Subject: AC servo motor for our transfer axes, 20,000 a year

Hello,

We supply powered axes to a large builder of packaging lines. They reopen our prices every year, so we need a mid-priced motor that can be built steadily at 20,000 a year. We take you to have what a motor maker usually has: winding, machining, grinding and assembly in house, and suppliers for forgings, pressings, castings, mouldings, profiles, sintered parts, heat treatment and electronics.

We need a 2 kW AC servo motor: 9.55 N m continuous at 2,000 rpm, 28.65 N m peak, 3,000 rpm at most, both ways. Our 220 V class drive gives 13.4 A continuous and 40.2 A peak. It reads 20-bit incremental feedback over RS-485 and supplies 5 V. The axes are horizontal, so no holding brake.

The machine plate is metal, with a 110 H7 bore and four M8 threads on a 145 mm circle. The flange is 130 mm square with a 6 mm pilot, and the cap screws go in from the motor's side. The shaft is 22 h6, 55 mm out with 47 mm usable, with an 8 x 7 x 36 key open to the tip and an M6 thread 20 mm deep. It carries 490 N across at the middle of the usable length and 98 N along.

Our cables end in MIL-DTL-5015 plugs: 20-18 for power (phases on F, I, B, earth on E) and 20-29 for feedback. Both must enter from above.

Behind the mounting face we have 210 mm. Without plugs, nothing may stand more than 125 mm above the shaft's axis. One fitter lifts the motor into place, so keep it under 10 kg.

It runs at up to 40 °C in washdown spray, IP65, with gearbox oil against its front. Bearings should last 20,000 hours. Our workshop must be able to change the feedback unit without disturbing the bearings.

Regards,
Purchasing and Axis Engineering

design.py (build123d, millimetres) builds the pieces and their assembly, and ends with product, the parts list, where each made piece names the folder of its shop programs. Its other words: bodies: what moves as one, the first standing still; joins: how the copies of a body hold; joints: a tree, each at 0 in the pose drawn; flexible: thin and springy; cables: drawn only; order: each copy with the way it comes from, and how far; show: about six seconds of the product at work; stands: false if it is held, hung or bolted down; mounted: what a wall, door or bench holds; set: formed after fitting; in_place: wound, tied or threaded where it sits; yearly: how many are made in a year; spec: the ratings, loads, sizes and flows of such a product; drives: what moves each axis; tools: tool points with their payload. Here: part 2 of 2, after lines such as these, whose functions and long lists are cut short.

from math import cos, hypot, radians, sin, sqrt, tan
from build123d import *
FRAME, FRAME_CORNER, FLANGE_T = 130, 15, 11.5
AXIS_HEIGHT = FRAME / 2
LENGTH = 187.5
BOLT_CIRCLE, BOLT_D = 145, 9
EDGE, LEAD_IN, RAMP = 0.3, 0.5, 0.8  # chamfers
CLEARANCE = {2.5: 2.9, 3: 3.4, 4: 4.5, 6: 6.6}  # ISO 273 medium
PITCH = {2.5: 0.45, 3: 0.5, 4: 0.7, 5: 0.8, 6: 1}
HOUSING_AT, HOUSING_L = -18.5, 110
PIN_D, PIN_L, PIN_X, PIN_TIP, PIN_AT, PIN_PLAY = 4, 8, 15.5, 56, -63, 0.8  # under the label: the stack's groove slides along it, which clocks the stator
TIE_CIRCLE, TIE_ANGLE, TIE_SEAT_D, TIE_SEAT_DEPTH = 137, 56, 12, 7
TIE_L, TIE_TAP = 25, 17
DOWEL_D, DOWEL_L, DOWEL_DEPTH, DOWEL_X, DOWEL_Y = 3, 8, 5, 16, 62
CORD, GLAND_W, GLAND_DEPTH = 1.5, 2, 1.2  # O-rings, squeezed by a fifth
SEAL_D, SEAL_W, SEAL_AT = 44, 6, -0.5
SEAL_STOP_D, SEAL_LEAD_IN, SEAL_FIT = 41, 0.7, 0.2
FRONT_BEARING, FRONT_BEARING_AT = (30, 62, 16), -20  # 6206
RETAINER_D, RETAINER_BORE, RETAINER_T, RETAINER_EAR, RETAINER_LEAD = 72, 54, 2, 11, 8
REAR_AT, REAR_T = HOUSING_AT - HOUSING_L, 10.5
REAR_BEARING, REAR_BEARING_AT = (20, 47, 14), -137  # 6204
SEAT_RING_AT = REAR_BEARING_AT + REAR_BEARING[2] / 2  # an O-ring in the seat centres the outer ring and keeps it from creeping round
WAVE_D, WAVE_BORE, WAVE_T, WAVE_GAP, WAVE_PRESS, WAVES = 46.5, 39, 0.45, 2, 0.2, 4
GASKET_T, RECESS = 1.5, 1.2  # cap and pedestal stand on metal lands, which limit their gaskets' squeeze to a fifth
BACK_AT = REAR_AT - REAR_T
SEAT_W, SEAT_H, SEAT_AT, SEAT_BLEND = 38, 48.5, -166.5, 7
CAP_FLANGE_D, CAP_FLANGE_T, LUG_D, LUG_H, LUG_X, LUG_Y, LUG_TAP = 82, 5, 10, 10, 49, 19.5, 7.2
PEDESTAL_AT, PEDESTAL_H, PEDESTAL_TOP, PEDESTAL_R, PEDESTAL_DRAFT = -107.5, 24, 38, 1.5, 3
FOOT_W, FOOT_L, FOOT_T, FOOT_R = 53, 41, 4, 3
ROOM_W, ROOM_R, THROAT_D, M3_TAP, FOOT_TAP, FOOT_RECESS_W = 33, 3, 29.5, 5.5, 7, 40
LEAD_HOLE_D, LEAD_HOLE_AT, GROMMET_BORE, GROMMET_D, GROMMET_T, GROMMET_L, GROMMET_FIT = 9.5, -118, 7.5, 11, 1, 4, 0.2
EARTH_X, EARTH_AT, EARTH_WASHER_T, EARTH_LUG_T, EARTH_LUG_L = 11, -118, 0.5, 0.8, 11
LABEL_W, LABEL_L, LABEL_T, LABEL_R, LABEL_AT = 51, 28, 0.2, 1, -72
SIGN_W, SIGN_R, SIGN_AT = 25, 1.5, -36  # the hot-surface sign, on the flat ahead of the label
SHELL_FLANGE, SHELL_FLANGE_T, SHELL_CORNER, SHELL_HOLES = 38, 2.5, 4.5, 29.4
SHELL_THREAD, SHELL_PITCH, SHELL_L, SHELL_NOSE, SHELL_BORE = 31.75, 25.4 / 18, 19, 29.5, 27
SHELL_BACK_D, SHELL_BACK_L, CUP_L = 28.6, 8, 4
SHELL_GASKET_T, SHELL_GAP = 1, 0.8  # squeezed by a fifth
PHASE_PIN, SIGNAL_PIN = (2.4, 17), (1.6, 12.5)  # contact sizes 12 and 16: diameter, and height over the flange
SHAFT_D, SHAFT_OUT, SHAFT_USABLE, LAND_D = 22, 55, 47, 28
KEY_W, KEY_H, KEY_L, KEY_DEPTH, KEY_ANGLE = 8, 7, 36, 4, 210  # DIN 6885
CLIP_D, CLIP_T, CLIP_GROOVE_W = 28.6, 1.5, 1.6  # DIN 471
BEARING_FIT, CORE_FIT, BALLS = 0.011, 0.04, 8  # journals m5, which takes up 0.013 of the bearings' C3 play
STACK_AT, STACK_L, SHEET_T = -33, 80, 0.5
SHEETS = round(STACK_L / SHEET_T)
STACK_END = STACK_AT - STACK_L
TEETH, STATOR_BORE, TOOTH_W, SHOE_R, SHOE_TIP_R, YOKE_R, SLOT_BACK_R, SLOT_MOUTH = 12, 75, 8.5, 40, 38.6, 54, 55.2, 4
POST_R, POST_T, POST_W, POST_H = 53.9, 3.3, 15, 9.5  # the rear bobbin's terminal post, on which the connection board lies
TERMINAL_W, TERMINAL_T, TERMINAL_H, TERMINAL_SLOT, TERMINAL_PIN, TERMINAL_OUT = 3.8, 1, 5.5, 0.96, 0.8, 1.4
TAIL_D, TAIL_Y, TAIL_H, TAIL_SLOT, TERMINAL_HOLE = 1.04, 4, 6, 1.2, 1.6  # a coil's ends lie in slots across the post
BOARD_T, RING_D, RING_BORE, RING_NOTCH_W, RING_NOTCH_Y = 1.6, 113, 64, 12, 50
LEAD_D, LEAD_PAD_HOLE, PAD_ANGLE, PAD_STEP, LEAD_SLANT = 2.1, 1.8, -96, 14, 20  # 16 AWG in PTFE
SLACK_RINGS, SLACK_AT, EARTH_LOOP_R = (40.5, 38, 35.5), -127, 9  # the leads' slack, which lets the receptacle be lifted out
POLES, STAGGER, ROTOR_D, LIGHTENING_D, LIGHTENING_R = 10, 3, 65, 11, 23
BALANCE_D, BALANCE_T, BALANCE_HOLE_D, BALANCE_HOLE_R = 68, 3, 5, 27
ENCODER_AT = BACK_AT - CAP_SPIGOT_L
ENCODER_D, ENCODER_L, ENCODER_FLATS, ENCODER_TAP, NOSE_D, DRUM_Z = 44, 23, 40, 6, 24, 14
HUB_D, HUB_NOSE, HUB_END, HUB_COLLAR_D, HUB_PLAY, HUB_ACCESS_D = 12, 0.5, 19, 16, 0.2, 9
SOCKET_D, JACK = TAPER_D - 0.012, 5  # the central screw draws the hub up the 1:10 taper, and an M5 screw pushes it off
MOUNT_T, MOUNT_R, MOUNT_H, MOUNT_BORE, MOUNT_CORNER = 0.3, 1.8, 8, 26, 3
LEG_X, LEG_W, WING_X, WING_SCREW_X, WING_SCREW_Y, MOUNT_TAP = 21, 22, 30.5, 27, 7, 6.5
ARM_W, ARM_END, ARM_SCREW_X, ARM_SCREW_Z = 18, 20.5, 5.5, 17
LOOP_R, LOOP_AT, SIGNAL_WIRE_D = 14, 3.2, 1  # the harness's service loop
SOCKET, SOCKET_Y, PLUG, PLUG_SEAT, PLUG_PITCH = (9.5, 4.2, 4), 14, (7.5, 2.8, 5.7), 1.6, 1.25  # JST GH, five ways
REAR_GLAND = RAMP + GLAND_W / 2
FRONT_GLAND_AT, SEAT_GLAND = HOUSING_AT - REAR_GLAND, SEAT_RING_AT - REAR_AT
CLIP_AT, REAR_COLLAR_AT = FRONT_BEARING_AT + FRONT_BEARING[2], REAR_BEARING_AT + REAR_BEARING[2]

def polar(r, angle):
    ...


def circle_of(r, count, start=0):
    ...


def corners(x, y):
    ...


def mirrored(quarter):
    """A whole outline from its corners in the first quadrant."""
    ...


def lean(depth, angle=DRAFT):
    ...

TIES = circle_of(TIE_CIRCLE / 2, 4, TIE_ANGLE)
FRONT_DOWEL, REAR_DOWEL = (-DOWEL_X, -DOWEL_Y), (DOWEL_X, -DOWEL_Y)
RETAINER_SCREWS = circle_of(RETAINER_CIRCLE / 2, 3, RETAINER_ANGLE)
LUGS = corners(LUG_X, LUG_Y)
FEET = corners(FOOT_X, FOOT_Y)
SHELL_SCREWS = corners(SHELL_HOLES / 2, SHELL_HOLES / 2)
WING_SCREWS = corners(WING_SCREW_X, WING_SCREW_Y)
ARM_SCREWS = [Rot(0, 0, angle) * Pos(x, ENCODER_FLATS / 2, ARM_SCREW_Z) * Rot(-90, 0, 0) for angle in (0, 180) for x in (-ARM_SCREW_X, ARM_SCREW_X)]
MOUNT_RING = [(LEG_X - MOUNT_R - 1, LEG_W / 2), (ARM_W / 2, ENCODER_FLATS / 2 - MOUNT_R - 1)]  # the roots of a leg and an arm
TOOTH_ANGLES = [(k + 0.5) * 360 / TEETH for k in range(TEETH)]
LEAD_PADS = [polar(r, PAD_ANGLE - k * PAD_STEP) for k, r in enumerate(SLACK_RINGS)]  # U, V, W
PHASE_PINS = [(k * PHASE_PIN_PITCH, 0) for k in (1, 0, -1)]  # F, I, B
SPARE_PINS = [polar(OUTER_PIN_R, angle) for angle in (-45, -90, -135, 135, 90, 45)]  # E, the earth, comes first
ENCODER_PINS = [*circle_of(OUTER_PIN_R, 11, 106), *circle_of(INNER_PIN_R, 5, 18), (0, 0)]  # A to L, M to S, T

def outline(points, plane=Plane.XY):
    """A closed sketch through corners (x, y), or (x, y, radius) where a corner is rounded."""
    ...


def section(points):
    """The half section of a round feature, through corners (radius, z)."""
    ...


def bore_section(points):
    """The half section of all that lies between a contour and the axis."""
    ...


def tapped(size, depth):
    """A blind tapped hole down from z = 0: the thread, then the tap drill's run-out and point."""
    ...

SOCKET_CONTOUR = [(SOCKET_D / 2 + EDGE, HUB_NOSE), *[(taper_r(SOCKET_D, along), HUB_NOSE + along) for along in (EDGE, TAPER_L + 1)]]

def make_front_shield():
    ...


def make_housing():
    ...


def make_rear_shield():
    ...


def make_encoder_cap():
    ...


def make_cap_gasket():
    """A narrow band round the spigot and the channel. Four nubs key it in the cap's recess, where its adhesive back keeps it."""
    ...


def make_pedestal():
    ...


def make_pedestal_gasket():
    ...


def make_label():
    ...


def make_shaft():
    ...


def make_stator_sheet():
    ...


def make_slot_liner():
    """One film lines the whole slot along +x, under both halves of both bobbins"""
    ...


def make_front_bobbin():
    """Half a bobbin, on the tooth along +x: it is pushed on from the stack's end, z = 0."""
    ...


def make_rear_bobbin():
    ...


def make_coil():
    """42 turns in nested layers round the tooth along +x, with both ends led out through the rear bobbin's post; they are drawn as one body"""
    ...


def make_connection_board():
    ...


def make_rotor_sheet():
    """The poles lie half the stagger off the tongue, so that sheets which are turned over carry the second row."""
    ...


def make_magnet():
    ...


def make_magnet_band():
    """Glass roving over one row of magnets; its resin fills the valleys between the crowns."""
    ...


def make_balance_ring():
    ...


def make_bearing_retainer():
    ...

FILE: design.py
def make_encoder_mount():
    """A spring ring with two legs to the shield, which give along x, and two arms to the encoder, which give along y.
    Each pair is stiff in its own plane, so the encoder follows the shaft but cannot turn"""
    t, r, top, flat = MOUNT_T, MOUNT_R, MOUNT_H + MOUNT_T, ENCODER_FLATS / 2
    leg_root, arm_root = MOUNT_RING[0][0], MOUNT_RING[1][1]
    leg = [(leg_root, MOUNT_H), (LEG_X, MOUNT_H, r), (LEG_X, 0, r + t), (WING_X, 0), (WING_X, t), (LEG_X + t, t, r), (LEG_X + t, top, r + t), (leg_root, top)]
    arm = [(arm_root, MOUNT_H), (flat + t, MOUNT_H, r + t), (flat + t, ARM_END), (flat, ARM_END), (flat, top, r), (arm_root, top)]
    with BuildPart() as mount:
        extrude(outline(leg, Plane.XZ), amount=LEG_W / 2, both=True)
        fillet(mount.edges().filter_by(Axis.Z).group_by(Axis.X)[-1], MOUNT_CORNER)
        extrude(outline(arm, Plane.YZ), amount=ARM_W / 2, both=True)
        fillet(mount.edges().filter_by(Axis.Y).group_by(Axis.Z)[-1], MOUNT_CORNER)
        mirror(about=Plane.YZ)
        mirror(about=Plane.XZ)
        extrude(outline(mirrored(MOUNT_RING), Plane.XY.offset(MOUNT_H)), amount=t)
        Hole(MOUNT_BORE / 2)
        with Locations(*WING_SCREWS):
            Hole(CLEARANCE[3] / 2, 2 * t)
        with Locations(*ARM_SCREWS):
            Hole(CLEARANCE[2.5] / 2, 2 * t)
    return mount.part


# Bought parts
def make_encoder_body():
    """The fixed part of the encoder: its nose holds the bearings, its drum the disc, the optics and the circuit"""
    r, bore, collar = ENCODER_D / 2, (HUB_D + HUB_PLAY) / 2, (HUB_COLLAR_D + HUB_PLAY) / 2
    inside = [(HUB_ACCESS_D / 2, ENCODER_L), (HUB_ACCESS_D / 2, HUB_END + HUB_PLAY), (collar, HUB_END + HUB_PLAY), (collar, DRUM_Z), (bore, DRUM_Z), (bore, HUB_NOSE)]
    with BuildPart() as body:
        revolve(section([(NOSE_D / 2, HUB_NOSE, LEAD_IN), (NOSE_D / 2, DRUM_Z), (r, DRUM_Z, LEAD_IN), (r, ENCODER_L, LEAD_IN), *inside]), Axis.Z)
        Box(FRAME, ENCODER_FLATS, FRAME, mode=Mode.INTERSECT)
        with Locations(*ARM_SCREWS):
            add(tapped(2.5, ENCODER_TAP), mode=Mode.SUBTRACT)
    return body.part


def make_encoder_hub():
    """Its turning part, with the jacking thread drawn at its core"""
    collar_z = DRUM_Z + HUB_PLAY
    with BuildPart() as hub:
        revolve(bore_section([(HUB_D / 2, HUB_NOSE), (HUB_D / 2, collar_z), (HUB_COLLAR_D / 2, collar_z), (HUB_COLLAR_D / 2, HUB_END)]), Axis.Z)
        revolve(bore_section(SOCKET_CONTOUR), Axis.Z, mode=Mode.SUBTRACT)
        Hole((JACK - PITCH[JACK]) / 2)
    return hub.part


def make_terminal():
    """A fork that cuts through the enamel as it is pressed into its pocket, and a pointed pin for the board, which lies on z = 0."""
    w, slot, pin, tip, crotch = TERMINAL_W / 2, TERMINAL_SLOT / 2, TERMINAL_PIN / 2, BOARD_T + TERMINAL_OUT, TAIL_H + TAIL_D - POST_H
    half = [(slot, crotch), (slot, LEAD_IN - TERMINAL_H), (slot + LEAD_IN, -TERMINAL_H), (w, -TERMINAL_H), (w, 0), (pin, 0), (pin, tip)]
    with BuildPart() as terminal:
        extrude(outline([*half, *[(-y, z) for y, z in reversed(half)]], Plane.YZ), amount=TERMINAL_T / 2, both=True)
        chamfer(terminal.faces().sort_by(Axis.Z)[-1].edges(), EDGE)
    return terminal.part


def make_ring(bore, d, width):
    with BuildPart() as ring:
        with BuildSketch():
            Circle(d / 2)
            Circle(bore / 2, mode=Mode.SUBTRACT)
        extrude(amount=width)
    return ring.part


def ball_track(bore, d):
    """The radius of a bearing's pitch circle, and of its balls."""
    return (bore + d) / 4, 0.14 * (d - bore)


def make_inner_ring(bore, d, width):
    """With its balls and cage."""
    pitch, ball = ball_track(bore, d)
    with BuildPart() as ring:
        add(make_ring(bore, 2 * (pitch - 0.6 * ball), width))
        chamfer(ring.edges().filter_by(GeomType.CIRCLE).group_by(SortBy.RADIUS)[0], 0.3)
        with Locations((0, 0, width / 2)):
            Torus(pitch, 0.9 * ball, mode=Mode.SUBTRACT)
        with Locations((0, 0, width / 2 - ball / 8)):
            add(make_ring(2 * pitch - ball / 2, 2 * pitch + ball / 2, ball / 4))
        with Locations(*[(*p, width / 2) for p in circle_of(pitch, BALLS, 180 / BALLS)]):
            Sphere(ball)
    return ring.part


def make_outer_ring(bore, d, width):
    """With both seals."""
    pitch, ball = ball_track(bore, d)
    lip, race, r, sunk, seal = pitch - 0.6 * ball + 0.15, pitch + 0.6 * ball, d / 2, width / 40, width / 10
    side = [(r, 0.3), (r - 0.3, 0), (race, 0), (race, sunk), (lip, sunk), (lip, seal), (race, seal)]
    with BuildPart() as ring:
        revolve(section([*side, *[(x, width - z) for x, z in reversed(side)]]), Axis.Z)
        with Locations((0, 0, width / 2)):
            Torus(pitch, ball + 0.02, mode=Mode.SUBTRACT)
    return ring.part


def make_oil_seal():
    """Open side outward; its rim is drawn a little into the bore, and its lip into the land."""
    r, lip = (SEAL_D + SEAL_FIT) / 2, LAND_D / 2 - 0.15
    with BuildPart() as seal:
        revolve(section([(lip + 2, 0), (r - 0.4, 0), (r, 0.4), (r, SEAL_W), (r - 1.4, SEAL_W), (r - 1.7, 1.4, 0.5), (lip + 2.2, 1.4, 0.5), (lip + 1.9, 3.2),
                         (lip + 2.9, 3.7), (lip + 2.9, 5.2, 0.4), (lip + 0.9, 5.2), (lip, 4.4), (lip, 4), (lip + 0.9, 2), (lip + 0.9, 1.1)]), Axis.Z)
    return seal.part


def make_o_ring(bore):
    with BuildPart() as ring:
        Torus((bore + CORD) / 2, CORD / 2)
    return ring.part


def make_circlip():
    r = CLIP_D / 2
    with BuildPart() as clip:
        with BuildSketch():
            with Locations((-0.8, 0)):
                Circle(r + 2.7)
            with Locations((r + 2, 0)):
                RectangleRounded(6, 12, 2)
            Circle(r, mode=Mode.SUBTRACT)
            with Locations((r, 0)):
                Rectangle(12, 2, mode=Mode.SUBTRACT)
            with Locations((r + 2.5, 3.4), (r + 2.5, -3.4)):
                Circle(1, mode=Mode.SUBTRACT)
        extrude(amount=CLIP_T)
    return clip.part


def make_wave_washer():
    """Drawn a little higher than its gap, on which it presses."""
    swing, steps = (WAVE_GAP + WAVE_PRESS - WAVE_T) / 2, 12
    with BuildPart() as wave:
        cuts = []
        for k in range(steps + 1):
            z = WAVE_GAP / 2 + swing * cos(radians(360 * k / steps))
            plane = Plane.XZ.rotated((0, 0, 360 / WAVES * k / steps))
            cuts.append(outline([((WAVE_D + WAVE_BORE) / 4 + u, z + v) for u, v in corners((WAVE_D - WAVE_BORE) / 4, WAVE_T / 2)], plane))
        loft(cuts)
    with BuildPart() as washer:
        with PolarLocations(0, WAVES):
            add(wave.part)
    return washer.part


def make_key():
    with BuildPart() as key:
        with BuildSketch(Plane.YZ):
            SlotOverall(2 * KEY_L, KEY_W, rotation=90)
        extrude(amount=KEY_H)
        split(bisect_by=Plane.XY, keep=Keep.BOTTOM)
        chamfer(key.faces().sort_by(Axis.X)[-1].edges(), 0.3)
    return key.part


def make_grommet():
    bore, shank = GROMMET_BORE / 2, (LEAD_HOLE_D + GROMMET_FIT) / 2
    with BuildPart() as grommet:
        revolve(section([(bore, GROMMET_T, 0.5), (GROMMET_D / 2, GROMMET_T, 0.5), (GROMMET_D / 2, 0), (shank, 0), (shank, LEAD_IN - GROMMET_L),
                         (shank - EDGE, -GROMMET_L), (bore, -GROMMET_L, 0.5)]), Axis.Z)
    return grommet.part


def make_dowel(d, length):
    with BuildPart() as dowel:
        Cylinder(d / 2, length, align=(Align.CENTER, Align.CENTER, Align.MIN))
        chamfer(dowel.edges().filter_by(GeomType.CIRCLE), 0.3)
    return dowel.part


def shank_contour(size, length):
    return [(size * 0.4, -length), (size / 2, size / 10 - length), (size / 2, 0)]


def make_cap_screw(size, length):
    """ISO 4762"""
    head, key = {3: (5.5, 2.5), 4: (7, 3), 6: (10, 5)}[size]
    with BuildPart() as screw:
        revolve(bore_section([*shank_contour(size, length), (head / 2, 0), (head / 2, size * 0.9), (head * 0.45, size)]), Axis.Z)
        with BuildSketch(Plane.XY.offset(size)):
            RegularPolygon(key / 2, 6, major_radius=False)
        extrude(amount=-0.55 * size, mode=Mode.SUBTRACT)
    return screw.part


def make_pan_screw(size, length):
    """ISO 7045"""
    head, high = {2.5: (5, 2.1), 3: (5.6, 2.4), 4: (8, 3.1)}[size]
    with BuildPart() as screw:
        revolve(bore_section([*shank_contour(size, length), (head / 2, 0), (head / 2, high, high * 0.55)]), Axis.Z)
        with BuildSketch(Plane.XY.offset(high)):
            Rectangle(size, size / 4)
            Rectangle(size / 4, size)
        extrude(amount=-0.6 * high, mode=Mode.SUBTRACT)
    return screw.part


def make_shell(pins):
    """A receptacle's shell and insert, on z = 0, with a hole for each contact."""
    top, crest, root = SHELL_FLANGE_T + SHELL_L, SHELL_THREAD / 2, SHELL_THREAD / 2 - 0.6 * SHELL_PITCH
    thread = [(r, SHELL_FLANGE_T + 1.2 + (k + f) * SHELL_PITCH) for k in range(11) for r, f in ((root, 0), (crest, 0.4), (crest, 0.6))]
    nose = [(SHELL_NOSE / 2, top - 2), (SHELL_NOSE / 2, top - EDGE), (SHELL_NOSE / 2 - EDGE, top)]
    with BuildPart() as shell:
        with BuildSketch():
            RectangleRounded(SHELL_FLANGE, SHELL_FLANGE, SHELL_CORNER)
            with Locations(*SHELL_SCREWS):
                Circle(3.2 / 2, mode=Mode.SUBTRACT)
        extrude(amount=SHELL_FLANGE_T)
        revolve(bore_section([(SHELL_BACK_D / 2, -SHELL_BACK_L), (SHELL_BACK_D / 2, 1), (root, 1), *thread, *nose]), Axis.Z)
        with BuildSketch(Plane.XY.offset(top)):
            Circle(SHELL_BORE / 2)
            with Locations((0, -SHELL_BORE / 2)):
                Rectangle(2, 2.4, mode=Mode.SUBTRACT)
        extrude(amount=2 - SHELL_L, mode=Mode.SUBTRACT)
        for places, (d, _) in pins:
            with Locations(*places):
                Hole(d / 2)
    return shell.part


def make_contact(d, high):
    """A pin with its solder cup behind the insert."""
    cup = [(d / 2 + 0.5, -SHELL_BACK_L - CUP_L), (d / 2 + 0.5, -SHELL_BACK_L)]
    with BuildPart() as contact:
        revolve(bore_section([*cup, (d / 2, -SHELL_BACK_L), (d / 2, SHELL_FLANGE_T + high, d * 0.4)]), Axis.Z)
    return contact.part


def make_shell_gasket():
    with BuildPart() as gasket:
        with BuildSketch():
            RectangleRounded(SHELL_FLANGE, SHELL_FLANGE, SHELL_CORNER)
            Circle(THROAT_D / 2, mode=Mode.SUBTRACT)
            with Locations(*SHELL_SCREWS):
                Circle(3.2 / 2, mode=Mode.SUBTRACT)
        extrude(amount=SHELL_GASKET_T)
    return gasket.part


def make_toothed_washer():
    with BuildPart() as washer:
        with BuildSketch():
            Circle(4)
            Circle(4.3 / 2, mode=Mode.SUBTRACT)
            with PolarLocations(4, 8):
                Rectangle(2, 1, mode=Mode.SUBTRACT)
        extrude(amount=EARTH_WASHER_T)
    return washer.part


def make_earth_lug():
    with BuildPart() as lug:
        with BuildSketch():
            Circle(4)
            Rectangle(3.4, EARTH_LUG_L - 4, align=(Align.CENTER, Align.MAX))
            Circle(4.3 / 2, mode=Mode.SUBTRACT)
        extrude(amount=EARTH_LUG_T)
        with BuildSketch(Plane.XZ.offset(EARTH_LUG_L)):
            with Locations((0, 1.8)):
                Circle(1.8)
                Circle(1.1, mode=Mode.SUBTRACT)
        extrude(amount=-5)
    return lug.part


def make_warning_sign():
    """A triangle, as thick as the label; its print isn't drawn."""
    with BuildPart() as sign:
        extrude(outline([(*p, SIGN_R) for p in circle_of(SIGN_W / sqrt(3), 3, 90)]), amount=LABEL_T)
    return sign.part


def make_plug():
    with BuildPart() as plug:
        Box(*PLUG, align=(Align.CENTER, Align.CENTER, Align.MIN))
        with Locations((0, PLUG[1] / 2, 0)):
            Box(2, 0.8, PLUG[2], align=(Align.CENTER, Align.CENTER, Align.MIN))
    return plug.part


def make_socket():
    with BuildPart() as socket:
        Box(*SOCKET, align=(Align.CENTER, Align.CENTER, Align.MIN))
        with Locations((0, 0, PLUG_SEAT)):
            add(make_plug(), mode=Mode.SUBTRACT)
    return socket.part


# Places: the shaft points along +x
MOTOR = Location(Plane((0, 0, AXIS_HEIGHT), x_dir=(0, 1, 0), z_dir=(1, 0, 0)))
ABOUT_FACE = Rot(0, 180, 0)


def at(z, x=0, y=0, angle=0):
    return MOTOR * Pos(x, y, z) * Rot(0, 0, angle)


def backward(z, x=0, y=0):
    return at(z, x, y) * ABOUT_FACE


def on_rotor(z, angle=0):
    return at(z, angle=KEY_ANGLE + angle)


def on_top(z, height, x=0):
    return at(z, x, height) * Rot(-90, 0, 0)


ENCODER = backward(ENCODER_AT)
PEDESTAL = on_top(PEDESTAL_AT, FRAME / 2)
POWER = PEDESTAL * Pos(0, 0, PEDESTAL_H + SHELL_GAP)
SIGNAL = on_top(SEAT_AT, SEAT_H + SHELL_GAP)
EARTH = on_top(EARTH_AT, FRAME / 2, EARTH_X)
RING_BOARD = backward(STACK_END - POST_H)
SOCKET_PLACE = ENCODER * Pos(0, SOCKET_Y, ENCODER_L)
UNDER_SHELL, IN_RECESS = Pos(0, 0, -(SHELL_GASKET_T + SHELL_GAP) / 2), Pos(0, 0, (RECESS - GASKET_T) / 2)
ROWS = [(STACK_AT - STACK_L / 2, STAGGER / 2), (STACK_END, -STAGGER / 2)]

if __name__ == "__main__":
    stator_sheet, rotor_sheet = make_stator_sheet(), make_rotor_sheet()
    magnet, magnet_band, balance_ring = make_magnet(), make_magnet_band(), make_balance_ring()
    slot_liner, front_bobbin, rear_bobbin, coil, terminal = make_slot_liner(), make_front_bobbin(), make_rear_bobbin(), make_coil(), make_terminal()
    shield_o_ring, dowel, shell_gasket = make_o_ring(118), make_dowel(DOWEL_D, DOWEL_L), make_shell_gasket()
    phase_pin, signal_pin = make_contact(*PHASE_PIN), make_contact(*SIGNAL_PIN)
    tie_screw, cap_screw, shell_screw = make_cap_screw(6, TIE_L), make_cap_screw(4, 16), make_cap_screw(3, 8)
    retainer_screw, foot_screw, wing_screw, small_screw = make_pan_screw(4, 10), make_pan_screw(3, 10), make_pan_screw(3, 6), make_pan_screw(2.5, 5)
    assembly = Compound(children=[
        at(0) * make_front_shield(),  # Front shield-1
        at(HOUSING_AT) * make_housing(),  # Housing-1
        at(REAR_AT) * make_rear_shield(),  # Rear shield-1
        at(BACK_AT) * make_encoder_cap(),  # Encoder cap-1
        at(BACK_AT - RECESS) * IN_RECESS * make_cap_gasket(),  # Cap gasket-1
        PEDESTAL * make_pedestal(),  # Pedestal-1
        PEDESTAL * IN_RECESS * make_pedestal_gasket(),  # Pedestal gasket-1
        on_top(LABEL_AT, FRAME / 2) * make_label(),  # Label-1
        on_top(SIGN_AT, FRAME / 2) * make_warning_sign(),  # Warning sign-1
        *[at(STACK_AT - (k + 1) * SHEET_T) * stator_sheet for k in range(SHEETS)],  # Stator sheet
        on_top(PIN_AT, PIN_TIP, PIN_X) * make_dowel(PIN_D, PIN_L),  # Stator pin-1
        on_top(LEAD_HOLE_AT, FRAME / 2) * make_grommet(),  # Grommet-1
        *[at(STACK_AT - STACK_L / 2, angle=k * 360 / TEETH) * slot_liner for k in range(TEETH)],  # Slot liner
        *[at(STACK_AT, angle=angle) * front_bobbin for angle in TOOTH_ANGLES],  # Front bobbin
        *[at(STACK_END, angle=angle) * Rot(180, 0, 0) * rear_bobbin for angle in TOOTH_ANGLES],  # Rear bobbin
        *[at(STACK_AT - STACK_L / 2, angle=angle) * coil for angle in TOOTH_ANGLES],  # Coil
        *[at(STACK_END - POST_H, angle=angle) * Rot(180, 0, 0) * Pos(POST_R, y) * terminal for angle in TOOTH_ANGLES for y in (-TAIL_Y, TAIL_Y)],  # Terminal
        RING_BOARD * make_connection_board(),  # Connection board-1
        on_rotor(0) * make_shaft(),  # Shaft-1
        on_rotor(SHAFT_OUT) * Pos(SHAFT_D / 2 - KEY_DEPTH, 0, 0) * make_key(),  # Key-1
        *[on_rotor(STACK_AT - (k + 1) * SHEET_T) * rotor_sheet for k in range(SHEETS // 2)],  # Rotor sheet
        *[on_rotor(STACK_AT - k * SHEET_T) * Rot(180, 0, 0) * rotor_sheet for k in range(SHEETS // 2, SHEETS)],  # Rotor sheet
        *[on_rotor(z, angle + k * 360 / POLES) * magnet for z, angle in ROWS for k in range(POLES)],  # Magnet
        *[on_rotor(z, angle) * magnet_band for z, angle in ROWS],  # Magnet band
        *[on_rotor(z) * balance_ring for z in (STACK_AT, STACK_END - BALANCE_T)],  # Balance ring
        at(FRONT_BEARING_AT) * make_inner_ring(*FRONT_BEARING),  # Front bearing inner-1
        at(FRONT_BEARING_AT) * make_outer_ring(*FRONT_BEARING),  # Front bearing outer-1
        at(REAR_BEARING_AT) * make_inner_ring(*REAR_BEARING),  # Rear bearing inner-1
        at(REAR_BEARING_AT) * make_outer_ring(*REAR_BEARING),  # Rear bearing outer-1
        at(FRONT_BEARING_AT - RETAINER_T) * make_bearing_retainer(),  # Bearing retainer-1
        *[backward(FRONT_BEARING_AT - RETAINER_T, *p) * retainer_screw for p in RETAINER_SCREWS],  # Retainer screw
        on_rotor(CLIP_AT) * make_circlip(),  # Circlip-1
        at(SEAL_AT) * make_oil_seal(),  # Oil seal-1
        at(REAR_BEARING_AT - WAVE_GAP) * make_wave_washer(),  # Wave washer-1
        *[at(z) * shield_o_ring for z in (FRONT_GLAND_AT, REAR_AT + REAR_GLAND)],  # Shield O-ring
        at(SEAT_RING_AT) * make_o_ring(46.5),  # Seat O-ring-1
        *[at(z - DOWEL_L / 2, *p) * dowel for z, p in ((HOUSING_AT, FRONT_DOWEL), (REAR_AT, REAR_DOWEL))],  # Dowel
        *[at(-TIE_SEAT_DEPTH, *p) * tie_screw for p in TIES],  # Shield screw
        *[backward(BACK_AT, *p) * tie_screw for p in TIES],  # Shield screw
        ENCODER * make_encoder_mount(),  # Encoder mount-1
        ENCODER * make_encoder_body(),  # Encoder body-1
        ENCODER * make_encoder_hub(),  # Encoder hub-1
        SOCKET_PLACE * make_socket(),  # Encoder socket-1
        SOCKET_PLACE * Pos(0, 0, PLUG_SEAT) * make_plug(),  # Encoder plug-1
        *[ENCODER * place * Pos(0, 0, MOUNT_T) * small_screw for place in ARM_SCREWS],  # Encoder screw
        *[ENCODER * Pos(*p, MOUNT_T) * wing_screw for p in WING_SCREWS],  # Wing screw
        ENCODER * Pos(0, 0, HUB_END) * cap_screw,  # Hub screw-1
        *[backward(BACK_AT - LUG_H, *p) * cap_screw for p in LUGS],  # Cap screw
        EARTH * make_toothed_washer(),  # Earth washer-1
        EARTH * Pos(0, 0, EARTH_WASHER_T) * make_earth_lug(),  # Earth lug-1
        EARTH * Pos(0, 0, EARTH_WASHER_T + EARTH_LUG_T) * make_pan_screw(4, 8),  # Earth screw-1
        *[PEDESTAL * Pos(*p, FOOT_T) * foot_screw for p in FEET],  # Pedestal screw
        *[place * UNDER_SHELL * shell_gasket for place in (POWER, SIGNAL)],  # Receptacle gasket
        POWER * make_shell([(PHASE_PINS, PHASE_PIN), (SPARE_PINS, SIGNAL_PIN)]),  # Power receptacle-1
        *[POWER * Pos(*p) * phase_pin for p in PHASE_PINS],  # Phase pin
        *[POWER * Pos(*p) * signal_pin for p in SPARE_PINS],  # Small pin
        SIGNAL * make_shell([(ENCODER_PINS, SIGNAL_PIN)]),  # Encoder receptacle-1
        *[SIGNAL * Pos(*p) * signal_pin for p in ENCODER_PINS],  # Signal pin
        *[place * Pos(*p, SHELL_FLANGE_T) * shell_screw for place in (POWER, SIGNAL) for p in SHELL_SCREWS],  # Receptacle screw
    ])


def copies(name, first, last):
    return [f"{name}-{k}" for k in range(first, last + 1)]


def point(place, x=0, y=0, z=0):
    return [round(v, 2) for v in (place * Pos(x, y, z)).position]


FRONT, REAR, FAR, NEAR, UP, DOWN = [1, 0, 0], [-1, 0, 0], [0, 1, 0], [0, -1, 0], [0, 0, 1], [0, 0, -1]


def put(names, way, travel):
    return {"put": [names] if isinstance(names, str) else names, "from": way, "travel": travel}


def heading(x, y, z):
    """A direction that is given about the motor's axis."""
    return [round(v, 2) for v in (z, x, y)]


def phase_lead(k, colour):
    """From its pad half round behind the board, through the board's notch and aslant through the grommet, up to its contact."""
    r, x, pin_x, start = SLACK_RINGS[k], (1 - k) * (LEAD_D + 0.1), PHASE_PINS[k][0], 180 - PAD_ANGLE + k * PAD_STEP
    return {"d": LEAD_D, "finish": f"{colour} plastic", "through": [
        ["stator", point(RING_BOARD, *LEAD_PADS[k], BOARD_T), heading(*polar(1, start + 90), -0.8)],
        *[["stator", point(MOTOR, *polar(r, angle), SLACK_AT), heading(*polar(1, angle + 90), 0)] for angle in (start + 20, 20, 75)],
        ["stator", point(MOTOR, x, RING_NOTCH_Y - 2, SLACK_AT + 0.5), heading(0, *polar(1, LEAD_SLANT))],
        *[["stator", point(MOTOR, x, FRAME / 2 + rise, LEAD_HOLE_AT + lean(rise + (GROMMET_L - GROMMET_T) / 2, LEAD_SLANT)), heading(0, *polar(1, LEAD_SLANT))]
          for rise in (-GROMMET_L, GROMMET_T)],
        ["stator", point(PEDESTAL, (x + pin_x) / 2, 4.8, 5.8), heading((pin_x - x) / 8, 0.35, 0.85)],
        ["stator", point(POWER, *PHASE_PINS[k], -SHELL_BACK_L - CUP_L), UP]]}


def earth_lead():
    """From its lug once round the pedestal's floor, up to its contact."""
    r, low = EARTH_LOOP_R, EARTH_WASHER_T + 1.8
    return {"d": LEAD_D, "finish": "green plastic", "through": [
        ["stator", point(EARTH, 0, -EARTH_LUG_L, low), FRONT],
        ["stator", point(PEDESTAL, 0, -r - 4, low), NEAR],
        ["stator", point(PEDESTAL, -r, -4, low), REAR],
        ["stator", point(PEDESTAL, -2, 3, low), FAR],
        ["stator", point(PEDESTAL, 5, -2, low + 1.8), [0.85, 0.25, 0.45]],
        ["stator", point(POWER, *SPARE_PINS[0], -SHELL_BACK_L - CUP_L), UP]]}


def encoder_wire(way, pin, colour):
    """From the plug, once round behind the encoder so that the cap can be lifted off, up to its contact."""
    x, plug = (way - 2) * PLUG_PITCH, ENCODER_L + PLUG_SEAT + PLUG[2]
    layer = plug + LOOP_AT + (4 - way) * PLUG_PITCH
    return {"d": SIGNAL_WIRE_D, "finish": f"{colour} plastic", "through": [
        ["stator", point(ENCODER, x, SOCKET_Y, plug), REAR],
        ["stator", point(ENCODER, 2 * PLUG_PITCH + LOOP_AT, SOCKET_Y, layer), NEAR],
        ["stator", point(ENCODER, LOOP_R + LOOP_AT, 0, layer), DOWN],
        ["stator", point(ENCODER, 0, -LOOP_R, layer), FAR],
        ["stator", point(ENCODER, -LOOP_R, 0, layer), UP],
        ["stator", point(ENCODER, x - LOOP_R / 2, SOCKET_Y + LOOP_AT, layer), UP],
        ["stator", point(SIGNAL, *ENCODER_PINS[pin], -SHELL_BACK_L - CUP_L), UP]]}


POWER_UNIT, SIGNAL_UNIT = "MS3102A20-18P connector, 9 pins, 23 A 500 V", "MS3102A20-29P connector, 17 pins, 13 A 500 V"
ENCODER_UNIT = "optical servo encoder 44 mm, 20 bit, hollow 9 mm 1:10 taper, preloaded bearings, RS-485, 5 V 0.1 A, -20 to 115 C with overheat alarm"
ENCODER_COPIES = ["Encoder body-1", "Encoder hub-1", "Encoder socket-1"]
POWER_COPIES = ["Power receptacle-1", *copies("Phase pin", 1, 3), *copies("Small pin", 1, 6)]
SIGNAL_COPIES = ["Encoder receptacle-1", *copies("Signal pin", 1, 17)]
STATOR_SHEETS, ROTOR_SHEETS, MAGNETS = copies("Stator sheet", 1, SHEETS), copies("Rotor sheet", 1, SHEETS), copies("Magnet", 1, 2 * POLES)
ROTOR_PACKS = {"front pack": ROTOR_SHEETS[:SHEETS // 2], "rear pack": ROTOR_SHEETS[SHEETS // 2:]}

product = {
    "name": "AC servo motor, 130 mm frame, 2 kW",
    "yearly": 20000,
    "pieces": {
        # Seats and joint faces are masked, so the mounting face is bare metal; a piece takes one finish
        "Front shield": {"folder": "front_shield", "material": "aluminium A380", "finish": "black paint"},
        "Housing": {"folder": "housing", "material": "aluminium 6063-T6", "finish": "black paint"},
        "Rear shield": {"folder": "rear_shield", "material": "aluminium A380", "finish": "black paint"},
        "Encoder cap": {"folder": "encoder_cap", "material": "aluminium A380", "finish": "black paint"},
        "Pedestal": {"folder": "pedestal", "material": "aluminium A380", "finish": "black paint"},
        "Pedestal gasket": {"folder": "pedestal_gasket", "material": "rubber NBR", "finish": "black rubber"},
        "Cap gasket": {"folder": "cap_gasket", "material": "rubber NBR", "finish": "black rubber"},
        "Label": {"folder": "label", "material": "PET", "finish": "#c8c8cc plastic"},
        # The strip for both stacks is bought coated with insulating bonding varnish
        "Stator sheet": {"folder": "stator_sheet", "material": "electrical steel M400-50A", "finish": "steel"},
        "Rotor sheet": {"folder": "rotor_sheet", "material": "electrical steel M400-50A", "finish": "steel"},
        "Front bobbin": {"folder": "front_bobbin", "material": "PBT-GF30 V0", "finish": "#e6dfc8 plastic"},
        "Rear bobbin": {"folder": "rear_bobbin", "material": "PBT-GF30 V0", "finish": "#e6dfc8 plastic", "set": True},
        "Connection board": {"folder": "connection_board", "material": "FR4", "finish": "green plastic"},
        "Shaft": {"folder": "shaft", "material": "steel C45", "finish": "steel"},
        "Balance ring": {"folder": "balance_ring", "material": "stainless steel 304", "finish": "stainless steel"},
        "Bearing retainer": {"folder": "bearing_retainer", "material": "galvanised steel DX51D", "finish": "zinc steel"},
        "Encoder mount": {"folder": "encoder_mount", "material": "stainless spring steel 301", "finish": "stainless steel", "flexible": True},
        # The encoder comes with its disc centred, its bearings preloaded and its signals calibrated
        "Encoder body": {"bought": ENCODER_UNIT, "material": "aluminium", "finish": "aluminium", "grams": 55, "threads": [
            {"male": False, "d": 2.5, "pitch": PITCH[2.5], "from": point(place), "to": point(place, z=-ENCODER_TAP)} for place in ARM_SCREWS]},
        "Encoder hub": {"bought": ENCODER_UNIT, "material": "stainless steel 420", "finish": "stainless steel", "grams": 15},
        "Encoder socket": {"bought": ENCODER_UNIT, "material": "PA6", "finish": "white plastic", "grams": 0.2},
        "Terminal": {"bought": "insulation-displacement terminal for 1.06 mm winding wire, with solder pin, 10 A, tinned", "material": "brass", "finish": "tin", "grams": 0.2},
        "Coil": {"bought": "enamelled copper winding wire 1.06 mm, class F, 9.2 m for 42 turns", "material": "copper", "finish": "copper", "grams": 72},
        "Slot liner": {"bought": "slot insulation, aramid and polyester laminate NMN 0.2, class F, 55 x 86, creased", "material": "PET", "finish": "#f0ead6 plastic", "grams": 1, "flexible": True},
        "Magnet": {"bought": "NdFeB N42SH arc magnet 18.8 x 4 x 40, nickel plated", "material": "steel", "finish": "nickel", "grams": 18},
        "Magnet band": {"bought": "glass-fibre banding tape with epoxy resin, 0.3 mm", "material": "glass", "finish": "clear", "grams": 17},
        "Key": {"bought": "parallel key DIN 6885 AB 8x7x36", "material": "steel C45", "finish": "steel", "grams": 15},
        # A bearing's inner piece carries its balls and cage, and its outer piece both seals
        "Front bearing inner": {"bought": "ball bearing 6206-2RS C3, 30x62x16", "material": "bearing steel 100Cr6", "finish": "steel", "grams": 95},

        "Front bearing outer": {"bought": "ball bearing 6206-2RS C3, 30x62x16", "material": "bearing steel 100Cr6", "finish": "steel", "grams": 104},
        "Rear bearing inner": {"bought": "ball bearing 6204-2RS C3, 20x47x14", "material": "bearing steel 100Cr6", "finish": "steel", "grams": 48},
        "Rear bearing outer": {"bought": "ball bearing 6204-2RS C3, 20x47x14", "material": "bearing steel 100Cr6", "finish": "steel", "grams": 58},
        "Circlip": {"bought": "circlip DIN 471 30x1.5", "material": "spring steel", "finish": "blackened steel", "grams": 3, "flexible": True},
        "Wave washer": {"bought": "wave spring washer 39x46.5x0.45 for a 47 mm bearing, four waves, free height 3.8, 127 N at 2",
                        "material": "spring steel", "finish": "blackened steel", "grams": 1.8, "flexible": True},
        "Oil seal": {"bought": "radial shaft seal 28x44x6 FKM", "material": "rubber FKM", "finish": "#5a2420 rubber", "grams": 9},
        "Shield O-ring": {"bought": "ORING 118x1.5", "material": "rubber NBR"},
        "Seat O-ring": {"bought": "ORING 46.5x1.5", "material": "rubber FKM"},
        "Dowel": {"bought": f"ISO2338 {DOWEL_D}x{DOWEL_L}"},
        "Stator pin": {"bought": f"ISO2338 {PIN_D}x{PIN_L}"},
        "Grommet": {"bought": "flanged silicone grommet, 7.5 bore, for a 9.5 hole", "material": "silicone", "finish": "black rubber", "grams": 0.3},
        "Encoder plug": {"bought": "JST GH plug GHR-05V-S, 5 ways", "material": "PA6", "finish": "white plastic", "grams": 0.1},
        "Warning sign": {"bought": "hot-surface warning sign ISO 7010 W017, 25 mm, self-adhesive polyester for 120 C", "material": "PET", "finish": "#f2c200 plastic", "grams": 0.1},
        "Power receptacle": {"bought": POWER_UNIT, "material": "aluminium", "finish": "black paint", "grams": 28},
        "Phase pin": {"bought": POWER_UNIT, "material": "brass", "finish": "silver", "grams": 1.3},
        "Small pin": {"bought": POWER_UNIT, "material": "brass", "finish": "silver", "grams": 0.5},
        "Encoder receptacle": {"bought": SIGNAL_UNIT, "material": "aluminium", "finish": "black paint", "grams": 28},
        "Signal pin": {"bought": SIGNAL_UNIT, "material": "brass", "finish": "silver", "grams": 0.5},
        "Receptacle gasket": {"bought": "flange gasket for shell size 20, 1 mm", "material": "rubber NBR", "finish": "black rubber", "grams": 1},
        "Earth washer": {"bought": "toothed lock washer DIN 6797 A4.3", "material": "spring steel", "finish": "zinc steel", "grams": 0.1},
        "Earth lug": {"bought": "ring terminal M4 for 16 AWG, tinned", "material": "copper", "finish": "tin", "grams": 0.6},
        # Every screw is set with threadlocker, which isn't listed among the joins
        "Shield screw": {"bought": f"ISO4762 M6x{TIE_L}", "finish": "blackened steel"},
        "Cap screw": {"bought": "ISO4762 M4x16", "finish": "blackened steel"},
        "Hub screw": {"bought": "ISO4762 M4x16", "finish": "blackened steel"},
        "Receptacle screw": {"bought": "ISO4762 M3x8", "finish": "blackened steel"},
        "Pedestal screw": {"bought": "ISO7045 M3x10", "finish": "blackened steel"},
        "Retainer screw": {"bought": "ISO7045 M4x10", "finish": "blackened steel"},
        "Earth screw": {"bought": "ISO7045 M4x8"},
        "Wing screw": {"bought": "ISO7045 M3x6"},
        "Encoder screw": {"bought": "ISO7045 M2.5x5"},
    },
    "bodies": {
        "stator": ["Front shield-1"],
        "rotor": ["Shaft-1", "Key-1", *ROTOR_SHEETS, *MAGNETS, *copies("Magnet band", 1, 2), *copies("Balance ring", 1, 2),
                  "Front bearing inner-1", "Rear bearing inner-1", "Circlip-1", "Encoder hub-1", "Hub screw-1"],
    },
    "joins": [
        *[[a, b, "glue"] for sheets in (STATOR_SHEETS, ROTOR_SHEETS) for a, b in zip(sheets, sheets[1:])],
        *[[sheet, "Housing-1", "press"] for sheet in STATOR_SHEETS],
        *[[sheet, "Shaft-1", "press"] for sheet in ROTOR_SHEETS],
        *[join for k in range(1, TEETH + 1) for join in (
            [f"Front bobbin-{k}", STATOR_SHEETS[0], "glue"], [f"Rear bobbin-{k}", STATOR_SHEETS[-1], "glue"], [f"Slot liner-{k}", STATOR_SHEETS[0], "glue"],
            [f"Coil-{k}", f"Front bobbin-{k}", "glue"], [f"Rear bobbin-{k}", "Connection board-1", "stake"])],
        *[join for k, name in enumerate(copies("Terminal", 1, 2 * TEETH)) for join in (
            [name, f"Rear bobbin-{1 + k // 2}", "press"], [name, f"Coil-{1 + k // 2}", "crimp"], [name, "Connection board-1", "solder"])],
        *[[name, ROTOR_SHEETS[(1 + 2 * (k // POLES)) * SHEETS // 4], "glue"] for k, name in enumerate(MAGNETS)],
        *[[name, f"Magnet band-{1 + k // POLES}", "glue"] for k, name in enumerate(MAGNETS)],
        *[[name, "Shaft-1", "press"] for name in ("Key-1", "Balance ring-1", "Balance ring-2", "Front bearing inner-1", "Rear bearing inner-1")],
        ["Encoder hub-1", "Shaft-1", "press"],  # a taper, which the hub's screw draws tight
        ["Circlip-1", "Shaft-1", "snap"],
        *[[name, "Front shield-1", "press"] for name in ("Oil seal-1", "Front bearing outer-1")],
        *[[name, "Housing-1", "press"] for name in (*copies("Dowel", 1, 2), "Stator pin-1", "Grommet-1")],
        ["Cap gasket-1", "Encoder cap-1", "glue"],
        ["Encoder plug-1", "Encoder socket-1", "press"],
        ["Label-1", "Housing-1", "glue"],
        ["Warning sign-1", "Housing-1", "glue"],
    ],
    "joints": [{"name": "shaft", "type": "hinge", "on": "stator", "moves": "rotor", "at": point(MOTOR), "axis": FRONT}],
    "drives": [{"joint": "shaft", "by": ["Coil-1", "Magnet-1"], "rated": 9.55, "peak": 28.65, "speed": 3000 * 6, "brake": False}],
    "tools": [{"on": "Shaft-1", "at": point(MOTOR, z=SHAFT_OUT - SHAFT_USABLE / 2), "payload_kg": 50}],
    # Power: three phases, 220 V class, 11 A rated and about 36 A or somewhat more at peak, from the servo drive (13.4 A, 40 A peak), which holds fuses, overload trip (set to 11.1 A) and stop circuit.
    #   Pins F, I, B -> 16 AWG leads U, V, W -> connection board -> 24 terminals -> four coils a phase, two paths of two, in star. Pin E -> earth lug on the housing.
    # Encoder: 5 V, 0.1 A from the drive on pins S and R, RS-485 data on A and B, screen on L -> five wires -> plug -> encoder, which also reports its overheating.
    "cables": [
        *[phase_lead(k, colour) for k, colour in enumerate(("red", "white", "black"))],
        earth_lead(),
        *[encoder_wire(way, pin, colour) for way, (pin, colour) in enumerate(((15, "red"), (10, "green"), (0, "blue"), (1, "white"), (14, "black")))],
    ],
    "order": [
        {"group": "wound stator", "steps": [
            {"put": STATOR_SHEETS[:1]},
            *[put(sheet, REAR, 5) for sheet in STATOR_SHEETS[1:]],
            put(copies("Slot liner", 1, TEETH), REAR, 90),
            put(copies("Front bobbin", 1, TEETH), FRONT, 45),
            put(copies("Rear bobbin", 1, TEETH), REAR, 45),
            {"put": copies("Coil", 1, TEETH), "in_place": "wound"},
            put(copies("Terminal", 1, 2 * TEETH), REAR, 10),
            put("Connection board-1", REAR, 10)]},
        # The leads are drawn out through the grommet, soldered to the receptacle, and laid back while the rear end is open
        {"group": "frame", "steps": [
            {"put": ["Housing-1"]}, put("Stator pin-1", UP, 12), put("@wound stator", FRONT, 115), put("Dowel-1", FRONT, 10), put("Dowel-2", REAR, 10),
            put("Grommet-1", UP, 10), put("Earth washer-1", UP, 10), put("Earth lug-1", UP, 10), put("Earth screw-1", UP, 15),
            put("Pedestal gasket-1", UP, 10), put("Pedestal-1", UP, 15), put(copies("Pedestal screw", 1, 4), UP, 35),
            put("Receptacle gasket-1", UP, 10), put(POWER_COPIES, UP, 20), put(copies("Receptacle screw", 1, 4), UP, 30)]},
        # The rotor's sheets are stacked on a mandrel and baked into two packs, which are pressed on whole
        *[{"group": name, "steps": [{"put": pack[:1]}, *[put(sheet, REAR, 5) for sheet in pack[1:]]]} for name, pack in ROTOR_PACKS.items()],
        {"group": "rotor", "steps": [
            {"put": ["Shaft-1"]},
            *[put(name, REAR, 130) for name in ("Balance ring-1", "@front pack", "@rear pack", "Balance ring-2")],
            *[put(name, [0, *polar(1, KEY_ANGLE + ROWS[k // POLES][1] + k * 360 / POLES)], 10) for k, name in enumerate(MAGNETS)],
            *[{"put": [name], "in_place": "wound"} for name in copies("Magnet band", 1, 2)],
            put(["Rear bearing inner-1", "Rear bearing outer-1"], REAR, 40)]},
        {"group": "encoder", "steps": [
            {"put": ENCODER_COPIES}, put("Encoder mount-1", FRONT, 25), put(copies("Encoder screw", 1, 2), UP, 15), put(copies("Encoder screw", 3, 4), DOWN, 15)]},
        {"put": ["Front shield-1"]},
        put(["Front bearing inner-1", "Front bearing outer-1"], REAR, 25),
        put("Bearing retainer-1", REAR, 10), put(copies("Retainer screw", 1, 3), REAR, 20), put("Shield O-ring-1", REAR, 10),
        put("@rotor", REAR, 90), put("Circlip-1", FRONT, 65), put("Oil seal-1", FRONT, 60),
        put("@frame", REAR, 145), put(copies("Shield screw", 1, 4), FRONT, 40),
        {"group": "rear end", "steps": [{"put": ["Rear shield-1"]}, put("Shield O-ring-2", FRONT, 15), put("Wave washer-1", FRONT, 25), put("Seat O-ring-1", FRONT, 15)]},
        put("@rear end", REAR, 40), put(copies("Shield screw", 5, 8), REAR, 35),
        put("@encoder", REAR, 20), put("Hub screw-1", REAR, 25), put(copies("Wing screw", 1, 4), REAR, 30), put("Encoder plug-1", REAR, 10),
        {"group": "cap", "steps": [
            {"put": ["Encoder cap-1"]}, put("Cap gasket-1", FRONT, 10), put("Receptacle gasket-2", UP, 10), put(SIGNAL_COPIES, UP, 20), put(copies("Receptacle screw", 5, 8), UP, 30)]},
        put("@cap", REAR, 40), put(copies("Cap screw", 1, 4), REAR, 60),
        put("Key-1", [0, *polar(1, KEY_ANGLE)], 10), put(["Label-1", "Warning sign-1"], UP, 10),
    ],
    "show": [{"move": {"shaft": -90}, "seconds": 0.7}, {"move": {"shaft": -180}, "seconds": 0.7}, {"move": {"shaft": -270}, "seconds": 0.7},
             {"move": {"shaft": 720}, "seconds": 2.4, "steady": True}, {"move": {"shaft": 0}, "seconds": 1.5}],
    "stands": False,
    "mounted": ["Front shield-1"],
    "spec": {
        "size": [LENGTH + SHAFT_OUT, FRAME, None], "grams": 8500, "volts": 220, "watts": 2000, "ip": 65,
        "mates": [["Front shield-1", f"PCD {BOLT_CIRCLE}"], ["Shaft-1", "M6"]],
        "loads": [{"on": "Shaft-1", "newtons": 490, "way": DOWN, "at": point(MOTOR, z=SHAFT_OUT - SHAFT_USABLE / 2)},
                  {"on": "Shaft-1", "newtons": 98, "way": REAR, "at": point(MOTOR, z=SHAFT_OUT)},
                  {"joint": "shaft", "newton_metres": 28.65}],
    },
}
